Building-services and process fitters need a compact hand-operated shut-off valve for 50 mm water, heating and cooling lines. It is a butterfly valve that is clamped between two pipe flanges. One person must open, shut or throttle it with one hand and without tools. It must stay where it is left against the flow, and lock with a padlock during maintenance. Some owners later replace the hand control with an actuator, so the top must accept one. The valve must carry a permanent rating label.

We expect to make 4,000 a year. The maker has a machine shop and assembly benches, with regular suppliers of castings, forgings, sheet metal, pressings, rubber and plastic mouldings, springs, heat treatment, plating, painting and standard hardware.

| Item | Target or limit |
|---|---|
| Face to face | 43 mm, within 1 mm (EN 558 series 20) |
| Flange bolts | Four M16 on 125 mm (PN16) or four 5/8 inch on 120.7 mm (Class 150) |
| Pressure | 16 bar from either side; 24 bar shell test |
| Water temperature | -10 to 100 °C |
| Clear area, open | At least 50 % of a 50 mm bore |
| Hand force at full pressure | At most 80 N, mid-grip |
| Misuse | 250 N at mid-grip, sideways or down, without lasting damage |
| Held positions | Shut, open, and steps of at most 15° between |
| Effort to free the handle | At most 50 N, mid-grip |
| Padlock | 6 mm shackle |
| Reach from the turning axis | At most 300 mm |
| Height above pipe axis | At most 200 mm |
| Hand room over a 60.3 mm pipe | At least 50 mm |
| Mass | At most 3.5 kg |
| Actuator interface | Four 11 mm holes on 82.6 mm; shaft head 14.29 mm with 9.53 mm across flats |

## Design

**What the pressure and the hand ask for**

At 16 bar a shut disc of 51.4 mm diameter carries 1.6 MPa × 2,075 mm² = 3.3 kN, or 1.66 kN at each end of its axis. I take 15 N m as the turning torque until samples prove it. With 80 N allowed, the hand must then be at least 188 mm from the axis. I put mid-grip at 217 mm, which gives 69 N. The misuse load of 250 N there makes 54 N m, and this sizes the drive and the latch.

**Sealing the disc and both flanges with one rubber piece**

Separate gaskets and a sealing ring in the disc would need several joints within 43 mm. A liner bonded into the body would put the whole casting in the rubber press, and it could not be replaced. I choose a loose EPDM seat of channel section. It hooks over an iron tongue 34 mm wide, and its lips stand 1 mm proud of each body face, so the pipe flanges squeeze them as gaskets. EPDM suits hot water; nitrile hardens in it near 100 °C. EPDM does not tolerate oil, so this valve is for water and water-glycol only.

The disc's spherical rim has a radius of 25.7 mm in a 25 mm seat. That squeezes 0.7 mm out of 6.5 mm of rubber, or 11 %. At the hubs, flat faces press 1 mm into 8.5 mm and keep sealing round the stems at every angle.

**Keeping the middle of the disc thin**

A shaft right through the disc is the obvious layout. If the 20.6 mm hub thickness ran from top to bottom, it and the seat's hub flats would block about 1,000 mm² of the 1,963 mm² bore and leave 49 %, just short of the target. Two short stems let the disc thin to 10 mm at its centre. Disc and flats then block about 840 mm², and about 57 % stays clear.

The upper stem drives through a 10 mm square and the lower one only locates. At 54 N m the pressure on the square's flats, rising towards the corners over 10.6 mm of length, peaks near 165 MPa. Cast 316 yields at about 205 MPa. Torsion in the stem's square is 54,250 / (0.208 × 9.94³) = 266 MPa in shear, which counts as 460 MPa in tension. The shut disc at 16 bar adds about 180 MPa of bending, which makes √(460² + 180²) = 494 MPa together. The 420 stainless bar must therefore be bought quenched and tempered, with a yield of at least 600 MPa.

PTFE-lined bronze bearings, 14 mm in bore and 12 mm long, stand close outside the seat. Each carries a mean 1,660 / (14 × 12) = 9.9 MPa. An acetal bushing high in the neck takes the lever's side load. Pressure pushes the stem up with 1.6 × 153 = 245 N, which a ring on the stem passes through a washer to a ring in the body.

**Centring on two bolt patterns**

The body ring is 90 mm across. Resting on the two lower bolts of the smaller pattern, it would sit about 11 mm low. A web therefore carries two elongated holes for the upper bolts. Each is two 19 mm holes, centred 58.5 and 64 mm from the pipe axis, with an 18.2 mm waist that passes either bolt.

The neck lifts the top face to 137 mm. That clears the flanges and leaves room for fingers under the handle when it lies along the pipe.

**Holding the handle against the flow**

A handwheel without gears would need the same 188 mm radius and a separate brake. A friction clamp acting at 50 mm radius would need about 7 kN to hold 54 N m at a friction coefficient of 0.15, which is no one-handed job. I choose a lever with a sprung trigger and a notched plate.

The plate has ten notches, 10° apart. The trigger's tooth rises into a notch from below until its lip meets the plate. Two bent tabs stop the lowered nose at shut and open.

At 250 N the tooth pushes on its notch with 54 N m / 0.0558 m = 970 N. This bends the 4.3 mm land between notches to about 350 MPa. Plain C45 sheet yields near 340 MPa, so the 2.5 mm plate is hardened and tempered.

The spring has 1.8 mm wire, a 17 mm outside diameter and four active coils, which gives about 7.4 N/mm. It is pressed 6.5 mm at rest, for 48 N. The tooth clears the plate after an 11.7° squeeze and the trigger stops at 14.5°. There the spring pushes with about 125 N at 42 mm from the pivot, so the hand needs 41 N at 129 mm.

A 6 mm shackle through the trigger's eye meets the lever after about 7.5°, before the tooth is free.

**Making it at 4,000 a year**

- Body, lever and trigger are sand cast in ductile iron. They need draft and 1.5 to 2 mm of stock where they are machined. Epoxy powder covers the rest.
- The disc is investment cast, because its thin plate and swelling hubs would be slow to mill from solid. Its rim is ground about the stem holes and polished. The square is broached over a deeper pilot hole that holds the chips.
- The seat is compression moulded, with slides for its channel and stem holes.
- The stems, pivot pin and bushing are turned from bar. Both stems are ground.
- The notch plate is laser cut and bent, then hardened and zinc plated. This volume does not call for a stamping die.
- Bearings, O-ring, retaining rings, washer, plug, screws and rivets are bought to standard sizes.

**Putting it together**

Press the upper bearing home from inside the bore, and the lower one through the boss. Fold the seat and work it over the tongue, then push in the disc. Fit the lower stem and plug from below, and the O-ring and bushing from above. Clip the ring on the stem and push the stem home with its flats in line with the disc, since the square also fits a quarter turn wrong. Add the washer, body ring and notch plate.

Pin the spring and trigger into the lever on the bench. Fit this handle with the trigger squeezed and tighten its set screw. Test, then rivet on the nameplate.

**Check against the brief**

- Face to face: met, 43 mm between the iron faces.
- Flange bolts: met, both patterns pass the elongated holes.
- Pressure: the ring's thinnest wall, 3.5 mm at the seat groove, sees 2.4 × 41.5 / 3.5 = 28 MPa in the shell test, against a yield near 320 MPa. At 16 bar the shut disc's middle takes 1.66 kN × (38 − 10.9) mm = 45 N m, or about 110 MPa against 205 MPa. Tightness from both sides is to be tested.
- Temperature: to be tested at both limits. EPDM is good from about -30 to 120 °C, and the acetal bushing sits 120 mm above the pipe axis, away from the water.
- Clear area: met, about 57 %.
- Hand force: 69 N if the torque is 15 N m; to be tested.
- Misuse: to be tested. The worked stresses stay below yield, as does the stem's ring groove when the handle is pressed down, at 54,250 / (π × 13.4³ / 32) = 230 MPa. But the notch plate is held by the friction of two screws. It may slip by their play, about 0.7° each way, under 250 N on the latched lever. Before release, the screws' grip must be shown to exceed this load, or dowel pins added.
- Held positions: met, ten at 10°. The disc leaves the rubber only near 15°, so the first notch eases the squeeze but passes no water. The valve is shipped in that notch.
- Effort to free the handle: met, 41 N at the end of the squeeze, once the hand has taken the flow's load off the notch.
- Padlock: met. It stops operation, not dismantling with tools.
- Reach: met, 265 mm.
- Height: met, 169.5 mm.
- Hand room: met, 66 mm below the trigger's tip.
- Mass: estimated at 3.1 kg; to be weighed.
- Actuator interface: met, by the hole pattern and the stem head, which is 0.06 mm under the nominal sizes for play, once lever and notch plate are off.
- Rating label: a stainless plate is riveted on, but its rating text isn't in the model yet and must be drawn.

Two compromises remain. The neck has no weather seal above its bushing; the buyer must say whether the valve will stand outdoors, where it would need one. The bottom port takes a plug 8 or 10 mm long, but the longer one may stand up to 1.5 mm proud.

design.py (build123d, millimetres) builds the pieces and their assembly, and ends with product, the parts list, where each made piece names the folder of its shop programs. Its other words: bodies: what moves as one, the first standing still; joins: how the copies of a body hold; joints: a tree, each at 0 in the pose drawn; after: joints that move first; holds_by: the pair that keeps a setting, or hand, or load; flexible: thin and springy; stops: copies that meet at the end of a range; springs: their two ends; order: each copy with the way it comes from, and how far; show: about six seconds of the product at work; stands: false if it is held, hung or bolted down; mounted: what a wall, door or bench holds; yearly: how many are made in a year; spec: the ratings, loads, sizes and flows of such a product.

FILE: design.py
"""Wafer butterfly valve, DN50 PN16, rubber seated, with a ten-position latching lever."""
from functools import cache
from math import cos, radians, sin, tan

from build123d import *


# Heights are from the pipe's axis, y runs along the pipe, and the lever points along x when shut.
opening = 10  # the valve is shipped one notch open
travel = 90
draft_angle = 1.2
stock = 2  # on the machined faces of sand castings

# Body
face_to_face = 43  # EN 558 series 20
ring_r, waist_r, waist_y, waist_slope = 45, 41, (-4, 14.5), 3
rim_chamfer = 0.8
tongue_r, tongue_y, tongue_chamfer = 31.5, 17, 0.5
pocket_r = 40.5
hook_r, hook_w = 41.5, 2  # groove that the seat's lips hook into
web_r, web_y, web_ear, web_corner = 78.5, (-14.8, -7.6), 13.5, 15
bolt_angle = 45
locating_d, locating_r = 19, (58.5, 64)  # pass the M16 bolts of EN 1092 PN16 (125 mm) and ASME Class 150 (120.7 mm)
neck_r, neck_low_r, neck_foot_r, neck_cone_z, neck_step_z = 17, 14.5, 19, 72, 95
top_z, top_t, top_w, top_corner = 137, 13, 80, 10
hub_z = top_z + 3.5  # where the lever sits on the stem's shoulders
scallop_x, scallop_r = 31, 30
top_circle, top_hole = 82.6, 11  # 3 1/4 inch actuator pattern
boss_r, boss_z = 12.5, -58.5
pad_w, pad_y, pad_z = 18, -19, 77
mark_x, mark_w, mark_z, mark_h = 16.5, 13, 84, 11
journal_d, journal_z, neck_bore = 16, 44, 14.5  # the upper bearing is pressed home against the step
journal_drill, sink_d, sink_z = 15.8, 21, 29.5  # drilled before the reamer; countersunk from the waterway
gland_d, gland_z, gland_lead = 19, 115, 0.6
recess_d, recess_z = 22, 120
groove_d, groove_w, groove_z = 23, 1.1, 134.4  # DIN 472 groove
plug_d, plug_pitch, plug_l, plug_core, plug_tap, plug_depth = 18, 1.5, 8, 16.5, 11, 13.5  # DIN 906 port
screw_d, screw_core, screw_tap, screw_drill = 6, 5, 9, 10.5
screw_places = [(24, -12.5), (-12.5, 24)]

# Seat and disc
bore_r, seat_flat, seat_flat_y = 25, 23, 12
seat_y, seat_face_r, seat_step_y, seat_step_r, seat_mouth_y = 22.5, 36, 20.3, (32.5, 28.5), 17
seat_hole_d, rib_d, rib_z = 13.2, 12.2, (27.4, 29.4)  # ribs that grip the stems
disc_r, disc_flat = 25.7, 24  # larger than the seat, which they squeeze by 11 to 12 per cent
rim_r = 1.2  # polished edges of the sealing rim
disc_x = (0, 5, 9, 13, 18, 28)
disc_rows = {  # height: half thickness at each disc_x
    0: (5, 4.8, 4.3, 3.6, 2.9, 1.3),
    5: (6.6, 6, 4.7, 3.6, 2.8, 1.2),
    10: (9, 7.8, 5.4, 3.4, 2.5, 1.2),
    15: (10.1, 8.8, 5.8, 3.1, 2.1, 1.2),
    20: (10.3, 9, 6, 2.8, 1.7, 1.2),
    27: (10.3, 9, 6, 2.6, 1.5, 1.2),
}
socket_d, spigot_z = 14, -10.5  # bore of the bearings and of the disc's lower hub, and the floor of that hole
square, square_z = 10, 8  # drive socket of the disc and its floor
chip_d, chip_z = 10.5, 5.5  # pilot hole, which leaves room for the broach's chips
mouth_d, mouth_z = 14.2, 20.3  # leads the stem into the square and clears its ramps

# Stems and what guides them
stem_d = 13.97  # f7 in the bearings
head_d, head_af = 14.29, 9.53  # 9/16 x 3/8 inch drive that belongs to the 3 1/4 inch actuator pattern
stem_bar = head_d  # both stems are ground from it
drive_play, drive_chamfer = 0.06, 0.5
stem_foot_z, stem_drive_l, stem_top_z = 8.5, 12.5, 168
ramp_angle, ramp_r = 20, 3  # the square runs out in ramps that open the seals without cutting them
clip_d, clip_t, clip_z = 13.4, 1, 132.25  # DIN 471 groove
lower_z, lower_l, lower_tap, lower_drill = -11.5, 38, 10, 14
bearing_l = 12
bearing_z = journal_z - bearing_l
bushing_l, bushing_d, bushing_bore = 12, 21.9, 14.1
seal_cord = 3
lead_in, lead_l = 0.8, 2
stem_l, stem_head_z, stem_clip_z = stem_top_z - stem_foot_z, hub_z - stem_foot_z, clip_z - stem_foot_z

# Notch plate
plate_t, plate_r, plate_back = 2.5, 58, 21.5
plate_hole, plate_screw_hole = 15, 6.6
spare_hole, spare_at = 9, (36, 9)  # unused on this top plate
notches, notch_w, notch_r = 10, 5, 53
tab_x, tab_h, bend_r = 66, 11, 4  # stops that lie on the brake's die, at a radius that C45 bears

# Lever, from the underside of its hub
lever_l, lever_w, lever_h, lever_parting = 265, 29, 29, 24.5
lever_nose, hub_x, arm_z, grip_z, grip_x = 20.5, 12, 10, 16.5, 169
taper_x, waist_w, end_w = 130, 25, 27  # the channel narrows to a crease, from which the grip widens
lever_wall, roof_z = 4.5, lever_parting
pilot_l, pilot_w, pilot_r = 13.9, 9.1, 4  # milled before the broach
bridge_x, bridge_t, bridge_z = 60, 6, 12.2  # meets the trigger's heel when the handle is off the valve
channel_x, loop_x = 16, 176
pivot_x, pivot_z, pin_l, pin_hole, pin_mouth = 88, 15, 28, 6, 7.8
pin_d, pin_chamfer, knurl_d, knurl_l = 5.97, 0.6, 6.08, 5
cheek_gap, cheek_pad_r, cheek_pad_z = 17.4, 14, 24  # milled pads that guide the trigger's lug
lobe_z = 5.6
stop_x, stop_z = (134, 140.5, 153.5), 4.9  # lobes that stop the trigger, or a padlock in its eye after half the squeeze
set_z, set_d, set_l, set_head = 18, 8, 20, 8

# Trigger, from its pivot
squeeze = 14.5
tail_angle, tail_drop, tail_t, tail_l = 15, 9.5, 6.5, 169
trigger_w, tail_w = 24, 17
lug_w, lug_r, lug_hole, lug_floor = 17, 7.5, 6.2, -11
rib_w, rib_r, rib_angle = 15, 6.5, 35
nose_w, nose_x, nose_z, nose_end, shoulder_x, heel_z = 10, -34.5, -22, -20.5, -28, -5
tooth_w, tooth_z, tooth_r = 4.4, -12, 2  # so tall that it still fills its notch when a padlock stops the trigger
fit_stock, runout_d = 1.5, 10  # stock on nose, lug and cheek pads; the cutter that runs out beside the nose
lip_z = top_z - hub_z - pivot_z
eye_at, eye_r, eye_hole, eye_w = (54, -19.7), 5.6, 7, 4.5

# Spring
spring_x, spring_z, spring_d, spring_wire = 39, -18, 17, 1.8
spring_l = roof_z - pivot_z - spring_z
spring_free, spring_coils = 34, 4
peg_d, peg_h = 11, 5

# Nameplate
label_w, label_h, label_t, label_z = 15.5, 43, 0.5, 100
rivet_z = (83.5, 106.5)
rivet_d, rivet_drill, label_hole = 2.5, 8.5, 2.8  # holes for the rivets
shank_d, shank_l = rivet_d + 0.02, 5.5  # a rivet once its mandrel has swelled it to fill the hole

up = (Align.CENTER, Align.CENTER, Align.MIN)
down = (Align.CENTER, Align.CENTER, Align.MAX)


def drafted(y0, y1, z0, z1):
    """A bar along x that has draft both ways from the body's parting at x = 0."""
    with BuildPart(mode=Mode.PRIVATE) as bar:
        with BuildSketch(Plane.YZ), Locations(((y0 + y1) / 2, (z0 + z1) / 2)):
            Rectangle(y1 - y0, z1 - z0)
        extrude(amount=web_r, both=True, taper=draft_angle)
    return bar.part


def rounded(*corners):
    """An outline through corners (u, v) or (u, v, radius)."""
    points = [c[:2] for c in corners]
    clockwise = sum(a[0] * b[1] - a[1] * b[0] for a, b in zip(points, points[1:] + points[:1])) < 0
    with BuildSketch(mode=Mode.PRIVATE) as outline:
        Polygon(*(points[::-1] if clockwise else points), align=None)
        for u, v, radius in (c for c in corners if len(c) == 3):
            fillet(outline.vertices().sort_by_distance((u, v))[0], radius)
    return outline.sketch


def double_d(d, across):
    with BuildSketch(mode=Mode.PRIVATE) as outline:
        Circle(d / 2)
        Rectangle(d + 1, across, mode=Mode.INTERSECT)
    return outline.sketch


def both_sides(half):
    """Corners (u, v, ...) followed by their mirror images in v."""
    return [*half, *((u, -v, *rest) for u, v, *rest in reversed(half))]


def body_web():
    ear = web_ear / sin(radians(bolt_angle))
    with BuildPart(mode=Mode.PRIVATE) as web:
        with BuildSketch(Plane.XZ) as fan:
            Circle(web_r)
            Polygon((ear, 0), (ear + 90, 90), (-ear - 90, 90), (-ear, 0), align=None, mode=Mode.INTERSECT)
            fillet(fan.vertices().group_by(Axis.Y)[-1], web_corner)
        extrude(amount=ring_r)
        add(drafted(*web_y, -ring_r, top_z), mode=Mode.INTERSECT)
        fillet([e for e in web.edges() if e.center().Z > 1 and abs(e.center().X) > 1 and e.length > 8], 1.5)
    return web.part


def body_top():
    lean = top_w / 2 * tan(radians(draft_angle))
    with BuildPart(mode=Mode.PRIVATE) as top:
        with BuildSketch(Plane.XY.offset(top_z - top_t - 1)) as plan:
            side = top_w / 2
            add(rounded((0, side), (-side, side - lean, top_corner), (-side, lean - side, top_corner),
                        (0, -side), (side, lean - side, top_corner), (side, side - lean, top_corner)))
            with GridLocations(2 * (scallop_x + scallop_r), 0, 2, 1):
                Circle(scallop_r, mode=Mode.SUBTRACT)
            fillet([v for v in plan.vertices() if abs(v.Y) < 25], 12)
        extrude(amount=2 * top_t)
        add(drafted(-top_w, top_w, top_z - top_t - lean / 2, top_z + stock + lean / 2), mode=Mode.INTERSECT)
        fillet([e for e in top.edges() if e.bounding_box().max.Z < top_z - 5 and abs(e.center().X) > 1], 2)
    return top.part


@cache
def body_casting():
    """The body as cast, with its stock and without the cored bore."""
    under, half = top_z - top_t, face_to_face / 2 + stock
    with BuildPart(mode=Mode.PRIVATE) as casting:
        with BuildSketch():  # ring, with a waist between its two rims
            add(rounded((0, -half - 1), (ring_r, -half - 1), (ring_r, waist_y[0], 1), (waist_r, waist_y[0] + waist_slope, 3),
                        (waist_r, waist_y[1] - waist_slope, 3), (ring_r, waist_y[1], 1.5), (ring_r, half + 1), (0, half + 1)))
        revolve(axis=Axis.Y)
        add(drafted(-half - 0.5, half + 0.5, -web_r, web_r), mode=Mode.INTERSECT)
        add(turned([(0, -tongue_r), (boss_r, -tongue_r), (boss_r, boss_z - stock + 0.5, 3.5), (0, boss_z - stock)]))  # bottom boss
        fillet(casting.edges(Select.NEW), 2)
        add(body_web())
        fillet(casting.edges(Select.NEW), 2.5)
        add(turned([(0, tongue_r), (neck_foot_r, tongue_r), (neck_foot_r, waist_r - 4), (neck_low_r, neck_cone_z, 40),  # neck
                    (neck_low_r, neck_step_z - 2, 3), (neck_r, neck_step_z + 1, 3), (neck_r, under - 4, 6),
                    (neck_r + 5, under + 1), (0, under + 1)]))
        add(body_top())
        with BuildSketch(Plane.YZ):  # nameplate pad
            front = pad_y - stock
            add(rounded((0, pad_z), (front, pad_z, 1), (front, under - 0.3, 2), (front - 4, under + 0.5), (front - 4, under + 3), (0, under + 3)))
        extrude(amount=pad_w / 2, both=True, taper=draft_angle)
        with BuildSketch(Plane.YZ), Locations((0, mark_z)):  # pad for the foundry's marks
            RectangleRounded(mark_w, mark_h, 4)
        extrude(amount=mark_x, taper=3)
    return casting.part


def seat_pocket():
    """Half section (radius, y) of the body's tongue and of the groove that the seat's lip hooks into."""
    return [(tongue_r, tongue_y), (hook_r, tongue_y), (hook_r, tongue_y + hook_w), (pocket_r, tongue_y + hook_w)]


def blind(d, depth):
    """The half section of a hole along -z that ends in a 140 degree drill point."""
    return [(0, 0), (d / 2, 0), (d / 2, -depth), (0, -depth - d / 2 * tan(radians(20)))]


def turned(corners):
    """A solid of revolution about z, from corners (radius, z) or (radius, z, fillet)."""
    with BuildPart(mode=Mode.PRIVATE) as solid:
        with BuildSketch(Plane.XZ):
            add(rounded(*corners))
        revolve(axis=Axis.Z)
    return solid.part


@cache
def make_body():
    face, port_z, slope = face_to_face / 2, boss_z + plug_depth, tan(radians(30))
    with BuildPart() as body:
        add(body_casting())
        with BuildSketch():  # flange faces and seat pocket
            Polygon(*both_sides([(tongue_r, tongue_y - tongue_chamfer), (tongue_r + tongue_chamfer, tongue_y), *seat_pocket()[1:],
                                 (pocket_r, face), (ring_r - rim_chamfer, face), (ring_r + 0.5, face - rim_chamfer - 0.5),
                                 (ring_r + 0.5, face + 5), (0, face + 5)]), align=None)
        revolve(axis=Axis.Y, mode=Mode.SUBTRACT)
        split(bisect_by=Plane.XY.offset(top_z), keep=Keep.BOTTOM)
        split(bisect_by=Plane.XY.offset(boss_z), keep=Keep.TOP)
        with Locations((0, pad_y, pad_z - 1)):  # nameplate seat
            Box(pad_w + 6, 10, label_z + label_h / 2 - pad_z + 1.5, align=(Align.CENTER, Align.MAX, Align.MIN), mode=Mode.SUBTRACT)
        add(turned([(0, top_z), (recess_d / 2 + 0.5, top_z), (recess_d / 2, top_z - 0.5), (recess_d / 2, groove_z + groove_w),
                    (groove_d / 2, groove_z + groove_w), (groove_d / 2, groove_z), (recess_d / 2, groove_z), (recess_d / 2, recess_z),
                    (gland_d / 2 + gland_lead, recess_z), (gland_d / 2, recess_z - gland_lead / slope), (gland_d / 2, gland_z),
                    (neck_bore / 2, gland_z), (neck_bore / 2, journal_z), (journal_drill / 2, journal_z),
                    (journal_drill / 2, journal_z - 0.5), (journal_d / 2, journal_z - 0.5),
                    (journal_d / 2, sink_z + (sink_d - journal_d) / 2), (sink_d / 2, sink_z), (journal_d / 2, 0),
                    (journal_d / 2, port_z + (plug_core - journal_d) / 2 / slope),  # lead-in of the lower bearing
                    (plug_core / 2, port_z), (plug_core / 2, boss_z + plug_tap), (plug_d / 2, boss_z + plug_tap),
                    (plug_d / 2, boss_z), (0, boss_z)]), mode=Mode.SUBTRACT)
        with Locations((0, 0, top_z)):
            with PolarLocations(top_circle / 2, 4, 45):
                Cylinder(top_hole / 2, top_t + 2, align=down, mode=Mode.SUBTRACT)
            with Locations(*screw_places):
                Cylinder(screw_d / 2, screw_tap, align=down, mode=Mode.SUBTRACT)
                Cylinder(screw_core / 2, screw_drill, align=down, mode=Mode.SUBTRACT)
        with BuildSketch(Plane.XZ):  # locating holes
            for r in locating_r:
                with PolarLocations(r, 2, bolt_angle, 4 * bolt_angle):
                    Circle(locating_d / 2)
        extrude(amount=face, mode=Mode.SUBTRACT)
        with Locations(*[Location((0, pad_y, z), (90, 0, 0)) for z in rivet_z]):
            add(turned(blind(rivet_d, rivet_drill)), mode=Mode.SUBTRACT)
    return body.part


@cache
def make_seat():
    with BuildPart() as seat:
        with BuildSketch():
            add(rounded(*both_sides([*seat_pocket(), (pocket_r, seat_y, 0.8), (seat_face_r, seat_y, 2), (seat_step_r[0], seat_step_y, 2),
                                     (seat_step_r[1], seat_step_y, 2), (bore_r, seat_mouth_y, 3)])))
        revolve(axis=Axis.Y)
        with BuildPart(mode=Mode.PRIVATE) as flats:  # the disc's hubs seal on these
            with BuildSketch(Plane.YZ):
                with Locations((0, seat_flat)):
                    Trapezoid(2 * seat_flat_y + 8, 3, 37, rotation=180, align=(Align.CENTER, Align.MAX))
            extrude(amount=bore_r / 2, both=True)
            mirror(about=Plane.XY)
        add(flats)
        ribs = [corner for z in rib_z for corner in ((seat_hole_d / 2, z - 0.8), (rib_d / 2, z, 0.5), (seat_hole_d / 2, z + 0.8))]
        add(turned(both_sides([*ribs, (seat_hole_d / 2, pocket_r), (0, pocket_r)])), mode=Mode.SUBTRACT)
    return seat.part


@cache
def disc_blank():
    """A thin plate that swells into a hub at each end."""
    with BuildPart(mode=Mode.PRIVATE) as blank:
        for z in sorted({*disc_rows, *(-z for z in disc_rows)}):
            half = list(zip(disc_x, disc_rows[abs(z)]))
            crest = [(-x, y) for x, y in half[:0:-1]] + half
            with BuildSketch(Plane.XY.offset(z)):
                with BuildLine():
                    front, back = Spline(crest), Spline([(x, -y) for x, y in crest])
                    Line(front @ 0, back @ 0)
                    Line(front @ 1, back @ 1)
                make_face()
        loft()
    return blank.part


def disc_lens(extra=0):
    """The blank cut to a sphere with rounded edges and to its two hub faces, with extra stock on them."""
    with BuildPart(mode=Mode.PRIVATE) as lens:
        add(disc_blank())
        Sphere(disc_r + extra, rotation=(0, 0, 90), mode=Mode.INTERSECT)
        fillet([e for e in lens.edges() if e.geom_type == GeomType.BSPLINE], rim_r + extra)
        Box(3 * disc_r, 3 * disc_r, 2 * (disc_flat + extra), mode=Mode.INTERSECT)
    return lens.part


@cache
def make_disc():
    with BuildPart() as disc:
        add(disc_lens())
        with Locations((0, 0, disc_flat)):
            add(turned(blind(chip_d, disc_flat - chip_z)), mode=Mode.SUBTRACT)
            add(turned(blind(mouth_d, disc_flat - mouth_z)), mode=Mode.SUBTRACT)
            Box(square, square, disc_flat - square_z, align=down, mode=Mode.SUBTRACT)
        for d, z in ((socket_d, spigot_z), (socket_d - 0.2, spigot_z + 0.5)):  # reamed for the lower stem
            with Locations((0, 0, z)):
                Cylinder(d / 2, disc_r, align=down, mode=Mode.SUBTRACT)
    return disc.part


def make_stem():
    r, head_r = stem_d / 2, (head_d - drive_play) / 2
    foot, flat, edge = (square - drive_play) / 2, (head_af - drive_play) / 2, drive_chamfer
    with BuildPart() as stem:
        add(turned([(0, 0), (r - lead_in, 0), (r, lead_l), (r, stem_clip_z), (clip_d / 2, stem_clip_z), (clip_d / 2, stem_clip_z + groove_w),
                    (head_r, stem_clip_z + groove_w), (head_r, stem_l - lead_in), (head_r - lead_in, stem_l), (0, stem_l)]))
        for angle in range(0, 360, 90):  # square foot
            with BuildSketch(Plane.YZ.rotated((0, 0, angle))):
                add(rounded((foot - edge, 0), (foot, edge), (foot, stem_drive_l, ramp_r),
                            (foot + 3, stem_drive_l + 3 / tan(radians(ramp_angle))), (foot + 3, 0)))
            extrude(amount=stem_d, both=True, mode=Mode.SUBTRACT)
        with BuildSketch(Plane.YZ):  # flats of the head, in line with the disc
            add(rounded((flat, stem_head_z), (head_d, stem_head_z), (head_d, stem_l), (flat - edge, stem_l), (flat, stem_l - edge)))
            mirror(about=Plane.YZ)
        extrude(amount=stem_d, both=True, mode=Mode.SUBTRACT)
    return stem.part


def make_lower_stem():
    r = stem_d / 2
    with BuildPart() as stem:
        add(turned([(0, 0), (r - lead_in, 0), (r, lead_in), (r, lower_l - lead_l), (r - lead_in, lower_l), (0, lower_l)]))
        Cylinder(screw_d / 2, lower_tap, align=up, mode=Mode.SUBTRACT)  # M6 for a puller
        add(turned(blind(screw_core, lower_drill)), rotation=(180, 0, 0), mode=Mode.SUBTRACT)
    return stem.part


def make_top_bushing():
    with BuildPart() as bushing:
        Cylinder(bushing_d / 2, bushing_l, align=up)
        Cylinder(bushing_bore / 2, bushing_l, align=up, mode=Mode.SUBTRACT)
        chamfer(bushing.edges().filter_by(GeomType.CIRCLE), 0.4)
    return bushing.part


def plate_outline(reach):
    """The notch plate in the flat, with its two fingers running out to reach."""
    with BuildSketch(mode=Mode.PRIVATE) as flat:
        Circle(plate_r)
        with Locations((-plate_back, -plate_back)):
            Rectangle(2 * plate_r, 2 * plate_r, align=Align.MIN, mode=Mode.INTERSECT)
        fillet(flat.vertices().sort_by_distance((-plate_back, -plate_back))[0], plate_back)
        finger = plate_back - nose_w / 2
        with Locations((0, -plate_back)):
            Rectangle(reach, finger, align=Align.MIN)
        with Locations((-plate_back, 0)):
            Rectangle(finger, reach, align=Align.MIN)
        with PolarLocations(notch_r + 5, notches, 0, travel, endpoint=True):
            RectangleRounded(10, notch_w, 0.8, mode=Mode.SUBTRACT)
        Circle(plate_hole / 2, mode=Mode.SUBTRACT)
        with Locations(*screw_places):
            Circle(plate_screw_hole / 2, mode=Mode.SUBTRACT)
        with Locations(spare_at):
            Circle(spare_hole / 2, mode=Mode.SUBTRACT)
    return flat.sketch


def make_notch_plate():
    start = tab_x - plate_t - bend_r
    with BuildPart() as plate:
        add(plate_outline(start))
        extrude(amount=plate_t)
        with BuildSketch(Plane.XZ.offset(nose_w / 2)):  # the stops, bent down
            with Locations((start, -bend_r)):
                Circle(bend_r + plate_t)
                Circle(bend_r, mode=Mode.SUBTRACT)
                Rectangle(10, 10, align=Align.MIN, mode=Mode.INTERSECT)
            with Locations((tab_x, -bend_r)):
                Rectangle(plate_t, tab_h - plate_t - bend_r, align=Align.MAX)
        tab = extrude(amount=plate_back - nose_w / 2)
        mirror(tab, Plane((0, 0, 0), z_dir=(1, -1, 0)))
    return plate.part


def lever_plan(front, wall=0, end=0):
    """The lever's outline at the parting, from the corners in front to the end of the grip, less a wall."""
    rest = [(taper_x, lever_w / 2 - wall, 100), (grip_x, waist_w / 2 - wall, 30), (lever_l - end, end_w / 2 - wall, 9 - wall)]
    return rounded(*both_sides([*front, *(corner for corner in rest if corner[0] > front[-1][0])]))

@cache
def lever_casting():
    side, wall = lever_w / 2, lever_wall + 0.5
    with BuildPart(mode=Mode.PRIVATE) as lever:
        with BuildSketch(Plane.XY.offset(lever_parting), mode=Mode.PRIVATE) as plan:
            add(lever_plan([(-lever_nose, 7, 5), (-11, side, 6)]))
        for depth in (lever_h - lever_parting, -lever_h):
            half = extrude(plan.sketch, amount=depth, mode=Mode.PRIVATE).solid()
            add(half.draft(half.faces().filter_by(Plane.XY, reverse=True), Plane((0, 0, lever_parting), z_dir=(0, 0, depth)), draft_angle))
        fillet(lever.edges().group_by(Axis.Z)[-1], 2)
        with BuildSketch(Plane.XZ):  # underside
            add(rounded((-30, -stock), (hub_x - 0.5, -stock, 2), (hub_x, arm_z, 2), (pivot_x - 14, arm_z, 10), (pivot_x, lobe_z, 18),
                        (pivot_x + 13, arm_z, 10), (stop_x[0], arm_z, 6), (stop_x[1], stop_z, 6), (stop_x[2], stop_z, 6),
                        (grip_x, grip_z, 10), (lever_l + 5, grip_z), (lever_l + 5, -10), (-30, -10)))
        extrude(amount=lever_w, both=True, mode=Mode.SUBTRACT)
        fillet(lever.edges(Select.NEW), 1.2)
        with BuildPart(mode=Mode.PRIVATE) as channel:
            with BuildSketch(Plane.XY.offset(roof_z)):
                add(lever_plan([(channel_x, side - wall, 5)], wall, wall + 0.5))
            extrude(amount=-roof_z, taper=-draft_angle)
            with BuildSketch(Plane.XY.offset(bridge_z)), Locations((bridge_x, 0)):
                Rectangle(bridge_t, lever_w)
            extrude(amount=lever_h, taper=-draft_angle, mode=Mode.SUBTRACT)
            fillet(channel.edges().group_by(Axis.Z)[-1], 1)
            with Locations((pivot_x, 0, pivot_z)), GridLocations(0, cheek_gap - 2 * fit_stock + 2 * cheek_pad_r, 1, 2):
                Cone(cheek_pad_r - 0.4, cheek_pad_r + 0.4, 2 * pivot_z + 2, mode=Mode.SUBTRACT)  # leaves a pad inside each cheek
        add(channel, mode=Mode.SUBTRACT)
        with BuildSketch(Plane.XY.offset(lever_parting)):  # the grip is an open loop
            add(lever_plan([(loop_x, waist_w / 2 - wall - 1, 4)], wall + 1, wall + 1.5))
        extrude(amount=lever_h, taper=-3, mode=Mode.SUBTRACT)
        with Locations((pivot_x + spring_x, 0, roof_z)):
            add(turned([(0, -peg_h), (peg_d / 2 - 0.5, -peg_h, 1.5), (peg_d / 2, 0, 1.2), (peg_d / 2 + 2, 0), (peg_d / 2 + 2, 1), (0, 1)]))
    return lever.part


@cache
def make_lever():
    with BuildPart() as lever:
        add(lever_casting())
        split(bisect_by=Plane.XY, keep=Keep.TOP)
        with BuildSketch():
            add(double_d(head_d, head_af))
        extrude(amount=lever_h, mode=Mode.SUBTRACT)
        with Locations((pivot_x, 0, cheek_pad_z)):
            Box(2 * cheek_pad_r, cheek_gap, lever_h, align=down, mode=Mode.SUBTRACT)
        with Locations(Location((0, 0, set_z), (90, 0, 0))):
            Cylinder(set_d / 2, lever_w, align=up, mode=Mode.SUBTRACT)
        with Locations(Location((pivot_x, -lever_w / 2, pivot_z), (90, 0, 0))):
            CounterSinkHole(pin_hole / 2, pin_mouth / 2, 2 * lever_w, 90)
    return lever.part


def on_tail(along, below):
    """A point (x, z) along the trigger's tail and below the line through the pivot."""
    a = radians(tail_angle)
    return along * cos(a) - below * sin(a), -along * sin(a) - below * cos(a)


@cache
def trigger_casting():
    crown, front = -tail_drop / cos(radians(tail_angle)), nose_x - fit_stock
    with BuildPart(mode=Mode.PRIVATE) as trigger:
        with BuildSketch(Plane.XZ):
            add(rounded((front, nose_z, 1), (nose_x + 7.5, nose_z, 4), (*on_tail(-8, tail_drop + tail_t), 14), (*on_tail(tail_l, tail_drop + tail_t), 1.5),
                        (*on_tail(tail_l, tail_drop), 1.5), (0, crown, 10), (front, crown, 1)))
        extrude(amount=trigger_w / 2 + 0.5, both=True, taper=draft_angle)
        with BuildSketch(Plane.XZ):  # rib from the heel to the spring seat
            apex, spread, heel_x = rib_r / sin(radians(rib_angle)), tan(radians(rib_angle)), shoulder_x - fit_stock
            add(rounded((heel_x, -12), (0, -12), (spring_x - 9, -21), (spring_x - 11, -11, 2), ((apex + 5) * spread, -5, 10), (0, apex, rib_r),
                        ((heel_z - apex) * spread, heel_z, 5), (heel_x, heel_z, 1)))
        extrude(amount=rib_w / 2, both=True, taper=draft_angle)
        with BuildSketch(Plane.XZ):  # pivot lug
            Circle(lug_r)
            Rectangle(2 * lug_r, 2 - lug_floor, align=(Align.CENTER, Align.MAX))
        extrude(amount=lug_w / 2 + fit_stock, both=True, taper=draft_angle)
        with BuildSketch(Plane.XY.offset(2 * lug_r)):
            side = nose_w / 2 + fit_stock
            add(rounded(*both_sides([(front - 5, side), (nose_end + 2, side, 6), (-10, trigger_w / 2, 8),
                                     (spring_x, trigger_w / 2, 100), (tail_l, tail_w / 2)])))
        extrude(amount=-tail_l, mode=Mode.INTERSECT)
        fillet([e for e in trigger.edges(Select.NEW) if e.center().X > spring_x], 0.8)
        with BuildSketch(Plane.XZ), Locations(eye_at):  # eye for a padlock with a shackle of 5 to 6.5 mm
            Circle(eye_r)
            Rectangle(spring_d / 2, eye_r, align=Align.MAX)
        extrude(amount=eye_w / 2, both=True, taper=draft_angle)
        with Locations((spring_x, 0, spring_z)):  # spring seat
            add(turned([(0, -6.5), (spring_d / 2 + 1, -6.5), (spring_d / 2 + 1, 0, 1), (peg_d / 2, 0, 1.2), (peg_d / 2 - 0.5, peg_h, 1.5), (0, peg_h)]))
    return trigger.part


@cache
def make_trigger():
    with BuildPart() as trigger:
        add(trigger_casting())
        split(bisect_by=Plane.YZ.offset(nose_x), keep=Keep.TOP)
        with BuildSketch(), Locations((nose_end + runout_d / 2, 0)), GridLocations(0, nose_w + runout_d, 1, 2):  # sides of the nose, which meet the stops
            SlotOverall(4 * runout_d, runout_d, align=(Align.MAX, Align.CENTER))
        extrude(amount=nose_z - 2, mode=Mode.SUBTRACT)
        with Locations((shoulder_x, 0, tooth_z)):  # top of the tooth
            Box(10, trigger_w, -tooth_z, align=(Align.MAX, Align.CENTER, Align.MIN), mode=Mode.SUBTRACT)
        with BuildSketch(Plane.XY.offset(lip_z)), Locations((shoulder_x, 0)), GridLocations(0, tooth_w + nose_w, 1, 2):
            RectangleRounded(12, nose_w, tooth_r, align=(Align.MAX, Align.CENTER))  # its flanks, and the lip that rests under the plate
        extrude(amount=-lip_z, mode=Mode.SUBTRACT)
        with Locations((0, 0, lug_floor)), GridLocations(0, lug_w + runout_d, 1, 2):  # faces of the lug
            Box(6 * lug_r, runout_d, 3 * lug_r, align=up, mode=Mode.SUBTRACT)
        with BuildSketch(Plane.XZ):
            Circle(lug_hole / 2)
            with Locations(eye_at):
                Circle(eye_hole / 2)
        extrude(amount=trigger_w, both=True, mode=Mode.SUBTRACT)
    return trigger.part


def label_outline():
    with BuildSketch(mode=Mode.PRIVATE) as flat:
        RectangleRounded(label_w, label_h, 1)
        with Locations(*[(0, z - label_z) for z in rivet_z]):
            Circle(label_hole / 2, mode=Mode.SUBTRACT)
    return flat.sketch


def make_nameplate():
    with BuildPart() as plate:
        add(label_outline())
        extrude(amount=label_t)
    return plate.part


def sleeve(outside, inside, length):
    with BuildPart() as ring:
        Cylinder(outside / 2, length, align=up)
        Cylinder(inside / 2, length, align=up, mode=Mode.SUBTRACT)
    return ring.part


def make_latch_spring():
    return sleeve(spring_d, spring_d - 2 * spring_wire, spring_l)  # the tube that its coils fill


def split_ring(outside, inside, gap):
    with BuildPart() as ring:
        add(sleeve(outside, inside, clip_t))
        Box(outside, gap, 2 * clip_t, align=(Align.MAX, Align.CENTER, Align.MIN), mode=Mode.SUBTRACT)
    return ring.part


def make_stem_ring():
    return split_ring(17.6, clip_d, 3)  # without its plier lugs


def make_body_ring():
    return split_ring(groove_d, 18.2, 3.5)  # two turns of flat wire drawn as one


def make_thrust_washer():
    return sleeve(21, 15, 1)


def make_bearing():
    r, bore = journal_d / 2, socket_d / 2  # as pressed in, without its seam; free, it is about 0.05 larger
    return turned([(bore, 0), (r - 0.3, 0), (r, 0.8), (r, bearing_l - 0.8), (r - 0.3, bearing_l), (bore, bearing_l)])


def make_stem_seal():
    with BuildPart() as seal:
        Torus((socket_d + seal_cord) / 2, seal_cord / 2)
    return seal.part


def socket_head(corners, across, depth):
    """A turned screw with a hexagon socket in its top."""
    with BuildPart() as screw:
        add(turned(corners))
        with BuildSketch(Plane.XY.offset(corners[-1][1])):
            RegularPolygon(across / 2, 6, major_radius=False)
        extrude(amount=-depth, mode=Mode.SUBTRACT)
    return screw.part


def make_bottom_plug():  # its taper thread is drawn parallel
    return socket_head([(0, -plug_l), (plug_d / 2 - 1, -plug_l), (plug_d / 2, 1 - plug_l), (plug_d / 2, 0), (0, 0)], 8, 4)


def make_plate_screw():
    return socket_head([(0, -10), (2.4, -10), (3, -9.4), (3, 0), (5, 0), (5, 5.4), (4.5, 6), (0, 6)], 5, 3.3)


def make_set_screw():
    with BuildPart() as screw:
        add(turned([(0, -set_l), (2.75, -set_l), (2.75, 2 - set_l), (set_d / 2, 3 - set_l), (set_d / 2, 0), (5, 0),
                    (5, set_head - 0.6), (4, set_head), (0, set_head)]))
        with BuildSketch():
            Circle(set_head)
            Rectangle(set_head, set_head, mode=Mode.SUBTRACT)
        extrude(amount=set_head, mode=Mode.SUBTRACT)
    return screw.part


def make_pivot_pin():  # the knurl is drawn as a plain band
    r, band, step = pin_d / 2, knurl_d / 2, pin_l - knurl_l
    return turned([(0, 0), (r - pin_chamfer, 0), (r, pin_chamfer), (r, step - 0.5), (band, step),
                   (band, pin_l - pin_chamfer), (band - pin_chamfer, pin_l), (0, pin_l)])


def make_rivet():
    return turned([(0, -shank_l), (shank_d / 2, -shank_l), (shank_d / 2, 0), (2.5, 0), (2.5, 0.3), (1.6, 0.8, 1), (0.75, 0.8), (0.75, 0.2), (0, 0.2)])


centre = Pos(0, 0, -boss_z)
rotor = centre * Rot(0, 0, opening)
handle = rotor * Pos(0, 0, hub_z)
pivot = handle * Pos(pivot_x, 0, pivot_z)
facing = Rot(90, 0, 0)


def point(frame, *local):
    return [round(v, 3) for v in (frame * Pos(*local)).position]


if __name__ == "__main__":
    assembly = Compound(children=[
        centre * make_body(),  # Body-1
        centre * make_seat(),  # Seat-1
        *[centre * Pos(0, 0, z) * make_bearing() for z in (bearing_z, -bearing_z - bearing_l)],  # Bearing
        rotor * make_disc(),  # Disc-1
        rotor * Pos(0, 0, stem_foot_z) * make_stem(),  # Stem-1
        rotor * Pos(0, 0, lower_z - lower_l) * make_lower_stem(),  # Lower stem-1
        centre * Pos(0, 0, boss_z + 0.5) * Rot(180, 0, 0) * make_bottom_plug(),  # Bottom plug-1
        centre * Pos(0, 0, gland_z + seal_cord / 2) * make_stem_seal(),  # Stem seal-1
        centre * Pos(0, 0, recess_z) * make_top_bushing(),  # Top bushing-1
        rotor * Pos(0, 0, clip_z + 0.05) * make_stem_ring(),  # Stem ring-1
        centre * Pos(0, 0, clip_z + groove_w) * make_thrust_washer(),  # Thrust washer-1
        centre * Pos(0, 0, groove_z + 0.05) * make_body_ring(),  # Body ring-1
        centre * Pos(0, 0, top_z) * make_notch_plate(),  # Notch plate-1
        *[centre * Pos(x, y, top_z + plate_t) * make_plate_screw() for x, y in screw_places],  # Plate screw, thread lock
        handle * make_lever(),  # Lever-1
        handle * Pos(0, (drive_play - head_af) / 2 - set_l, set_z) * facing * Rot(0, 0, 40) * make_set_screw(),  # Set screw-1
        pivot * make_trigger(),  # Trigger-1
        pivot * Pos(0, pin_l / 2, 0) * facing * make_pivot_pin(),  # Pivot pin-1
        pivot * Pos(spring_x, 0, spring_z) * make_latch_spring(),  # Latch spring-1
        centre * Pos(0, pad_y, label_z) * facing * make_nameplate(),  # Nameplate-1
        *[centre * Pos(0, pad_y - label_t, z) * facing * make_rivet() for z in rivet_z],  # Rivet
    ])

blue = "#181e68 paint"
shut, full_open = -opening, travel - opening
across = [sin(radians(opening)), -cos(radians(opening)), 0]
above, below = [0, 0, 1], [0, 0, -1]

product = {
    "name": "Wafer butterfly valve DN50 with latching lever",
    "yearly": 4000,
    "pieces": {  # the ductile iron is grade EN-GJS-500-7, and its paint is epoxy powder
        "Body": {"folder": "body", "material": "ductile iron", "finish": blue},
        "Seat": {"folder": "seat", "material": "rubber EPDM", "finish": "black rubber"},
        "Disc": {"folder": "disc", "material": "stainless steel 316", "finish": "stainless steel"},
        "Stem": {"folder": "stem", "material": "stainless steel 420", "finish": "stainless steel"},
        "Lower stem": {"folder": "lower_stem", "material": "stainless steel 420", "finish": "stainless steel"},  # the same bar as the stem
        "Top bushing": {"folder": "top_bushing", "material": "acetal (POM)", "finish": "white plastic"},
        "Notch plate": {"folder": "notch_plate", "material": "steel C45", "finish": "zinc steel"},
        "Lever": {"folder": "lever", "material": "ductile iron", "finish": blue},
        "Trigger": {"folder": "trigger", "material": "ductile iron", "finish": blue},
        "Pivot pin": {"folder": "pivot_pin", "material": "stainless steel 420", "finish": blue},
        "Latch spring": {"folder": "latch_spring", "material": "spring steel", "finish": blue},
        "Nameplate": {"folder": "nameplate", "material": "stainless steel 304", "finish": "stainless steel"},
        "Bearing": {"bought": "wrapped PTFE-lined bronze bush ISO 3547 14x16x12", "material": "phosphor bronze", "finish": "bronze", "grams": 4},
        "Stem seal": {"bought": "ORING 14x3", "material": "rubber EPDM"},
        "Stem ring": {"bought": "circlip DIN 471 14x1, stainless", "material": "stainless spring steel 301", "finish": "stainless steel", "grams": 1, "flexible": True},
        "Body ring": {"bought": "spiral retaining ring for a 22 mm bore, DIN 472 groove, stainless", "material": "stainless spring steel 301", "finish": "stainless steel", "grams": 1, "flexible": True},
        "Thrust washer": {"bought": "shim washer DIN 988 15x21x1, stainless", "material": "stainless steel 304", "finish": "stainless steel", "grams": 1},
        "Bottom plug": {"bought": "screw plug DIN 906 M18x1.5, stainless, precoated with sealant", "material": "stainless steel 304", "finish": "stainless steel", "grams": 13,
                        "threads": [{"male": True, "d": plug_d, "pitch": plug_pitch, "from": [0, 0, 0], "to": [0, 0, -plug_l]}]},
        "Plate screw, thread lock": {"bought": "ISO4762 M6x10", "material": "stainless steel 316", "finish": "stainless steel"},  # class A4-80
        "Set screw": {"bought": "square head set screw DIN 479 M8x20, stainless, precoated with thread lock", "material": "stainless steel 304", "finish": "stainless steel", "grams": 11,
                      "threads": [{"male": True, "d": set_d, "pitch": 1.25, "from": [0, 0, 0], "to": [0, 0, 2 - set_l]}]},
        "Rivet": {"bought": "blind rivet 2.4x6, domed head, stainless", "material": "stainless steel 304", "finish": "stainless steel", "grams": 0.3},
    },
    "bodies": {
        "body": ["Body-1"],
        # The lower stem and the stem ring are not keyed: only friction takes them round
        "rotor": ["Disc-1", "Stem-1", "Lower stem-1", "Stem ring-1", "Lever-1", "Set screw-1", "Pivot pin-1", "Latch spring-1"],
        "trigger": ["Trigger-1"],
    },
    "joins": [
        ["Seat-1", "Body-1", "snap"],  # its lips hook into grooves, and in the line the pipe flanges clamp it too
        ["Bearing-1", "Body-1", "press"], ["Bearing-2", "Body-1", "press"],
        ["Stem ring-1", "Stem-1", "snap"], ["Body ring-1", "Body-1", "snap"],
        ["Pivot pin-1", "Lever-1", "press"],
        ["Rivet-1", "Body-1", "press"], ["Rivet-2", "Body-1", "press"],  # they slip in, and are swelled tight by their mandrels
    ],
    "joints": [
        {"name": "valve", "type": "hinge", "on": "body", "moves": "rotor", "at": point(centre, 0, 0, 0), "axis": above,
         "range": [shut, full_open], "after": {"latch": squeeze}, "holds_by": ["Trigger-1", "Notch plate-1"]},
        {"name": "latch", "type": "hinge", "on": "rotor", "moves": "trigger", "at": point(pivot, 0, 0, 0), "axis": across, "range": [0, squeeze]},
    ],
    "stops": [
        {"joint": "valve", "at": shut, "between": ["Trigger-1", "Notch plate-1"]},
        {"joint": "valve", "at": full_open, "between": ["Trigger-1", "Notch plate-1"]},
        {"joint": "latch", "at": 0, "between": ["Trigger-1", "Notch plate-1"]},
        {"joint": "latch", "at": squeeze, "between": ["Trigger-1", "Lever-1"]},
    ],
    "springs": [{"copy": "Latch spring-1", "from": ["trigger", point(pivot, spring_x, 0, spring_z)],
                 "to": ["rotor", point(pivot, spring_x, 0, spring_z + spring_l)]}],
    "order": [
        {"put": ["Body-1"]},
        {"put": ["Bearing-1"], "path": [[0, 0, -30], [0, -60, 0]]},  # on a mandrel that the lower bearing's seat guides
        {"put": ["Bearing-2"], "from": below, "travel": 30},  # on a stepped mandrel that lands on the boss
        {"put": ["Seat-1"], "from": [0, -1, 0], "travel": 70},  # folded to an oval and worked over the tongue
        {"put": ["Disc-1"], "from": [0, -1, 0], "travel": 60},  # greased, pushed in edge first and turned afterwards
        {"put": ["Lower stem-1"], "from": below, "travel": 55},
        {"put": ["Bottom plug-1"], "from": below, "travel": 15},
        {"put": ["Stem seal-1"], "from": above, "travel": 30},
        {"put": ["Top bushing-1"], "from": above, "travel": 25},
        {"group": "stem", "steps": [{"put": ["Stem-1"]}, {"put": ["Stem ring-1"], "from": below, "travel": 130}]},  # spread with pliers
        {"put": ["@stem"], "from": above, "travel": 135},  # greased, the flats of its head in line with the disc
        {"put": ["Thrust washer-1"], "from": above, "travel": 45},
        {"put": ["Body ring-1"], "from": above, "travel": 45},  # wound into its groove
        {"put": ["Notch plate-1"], "from": above, "travel": 50},
        {"put": ["Plate screw, thread lock-1", "Plate screw, thread lock-2"], "from": above, "travel": 45},
        {"group": "handle", "steps": [{"put": ["Lever-1"]}, {"put": ["Latch spring-1"], "from": below, "travel": 35},
                                      {"put": ["Trigger-1"], "from": below, "travel": 40}, {"put": ["Pivot pin-1"], "from": across, "travel": 40}]},
        {"put": ["@handle"], "from": above, "travel": 40},  # with the trigger squeezed, so that its nose passes the plate
        {"put": ["Set screw-1"], "from": across, "travel": 25},
        {"put": ["Nameplate-1"], "from": [0, -1, 0], "travel": 30},
        {"put": ["Rivet-1", "Rivet-2"], "from": [0, -1, 0], "travel": 30},
    ],
    "show": [
        {"move": {"latch": squeeze}, "seconds": 0.5},
        {"move": {"valve": full_open}, "seconds": 1.6},
        {"move": {"latch": 0}, "seconds": 0.5},
        {"move": {"latch": squeeze}, "seconds": 0.7},
        {"move": {"valve": shut}, "seconds": 1.8},
        {"move": {"latch": 0}, "seconds": 0.7},
    ],
    "stands": False,
    "mounted": ["Body-1"],
    "spec": {
        "mates": [["Body-1", f"PCD {top_circle}"]],
        "flows": [{"of": "water", "bar": 16, "in": point(centre, 16, -20, 0), "out": point(centre, 16, 20, 0),
                   "open": {"valve": full_open}, "shut": {"valve": shut}, "bore": 18}],  # the width of each of the two ways past the open disc
        "loads": [{"joint": "valve", "newton_metres": 15}, {"in": "Body-1", "bar": 16},  # the pressure reaches the body through the seat
                  {"on": "Lever-1", "newtons": 250, "way": across, "at": point(handle, (grip_x + lever_l) / 2, lever_w / 2, lever_parting)},
                  {"on": "Lever-1", "newtons": 250, "way": below, "at": point(handle, (grip_x + lever_l) / 2, lever_w / 2 - 2.5, lever_h)}],
    },
}
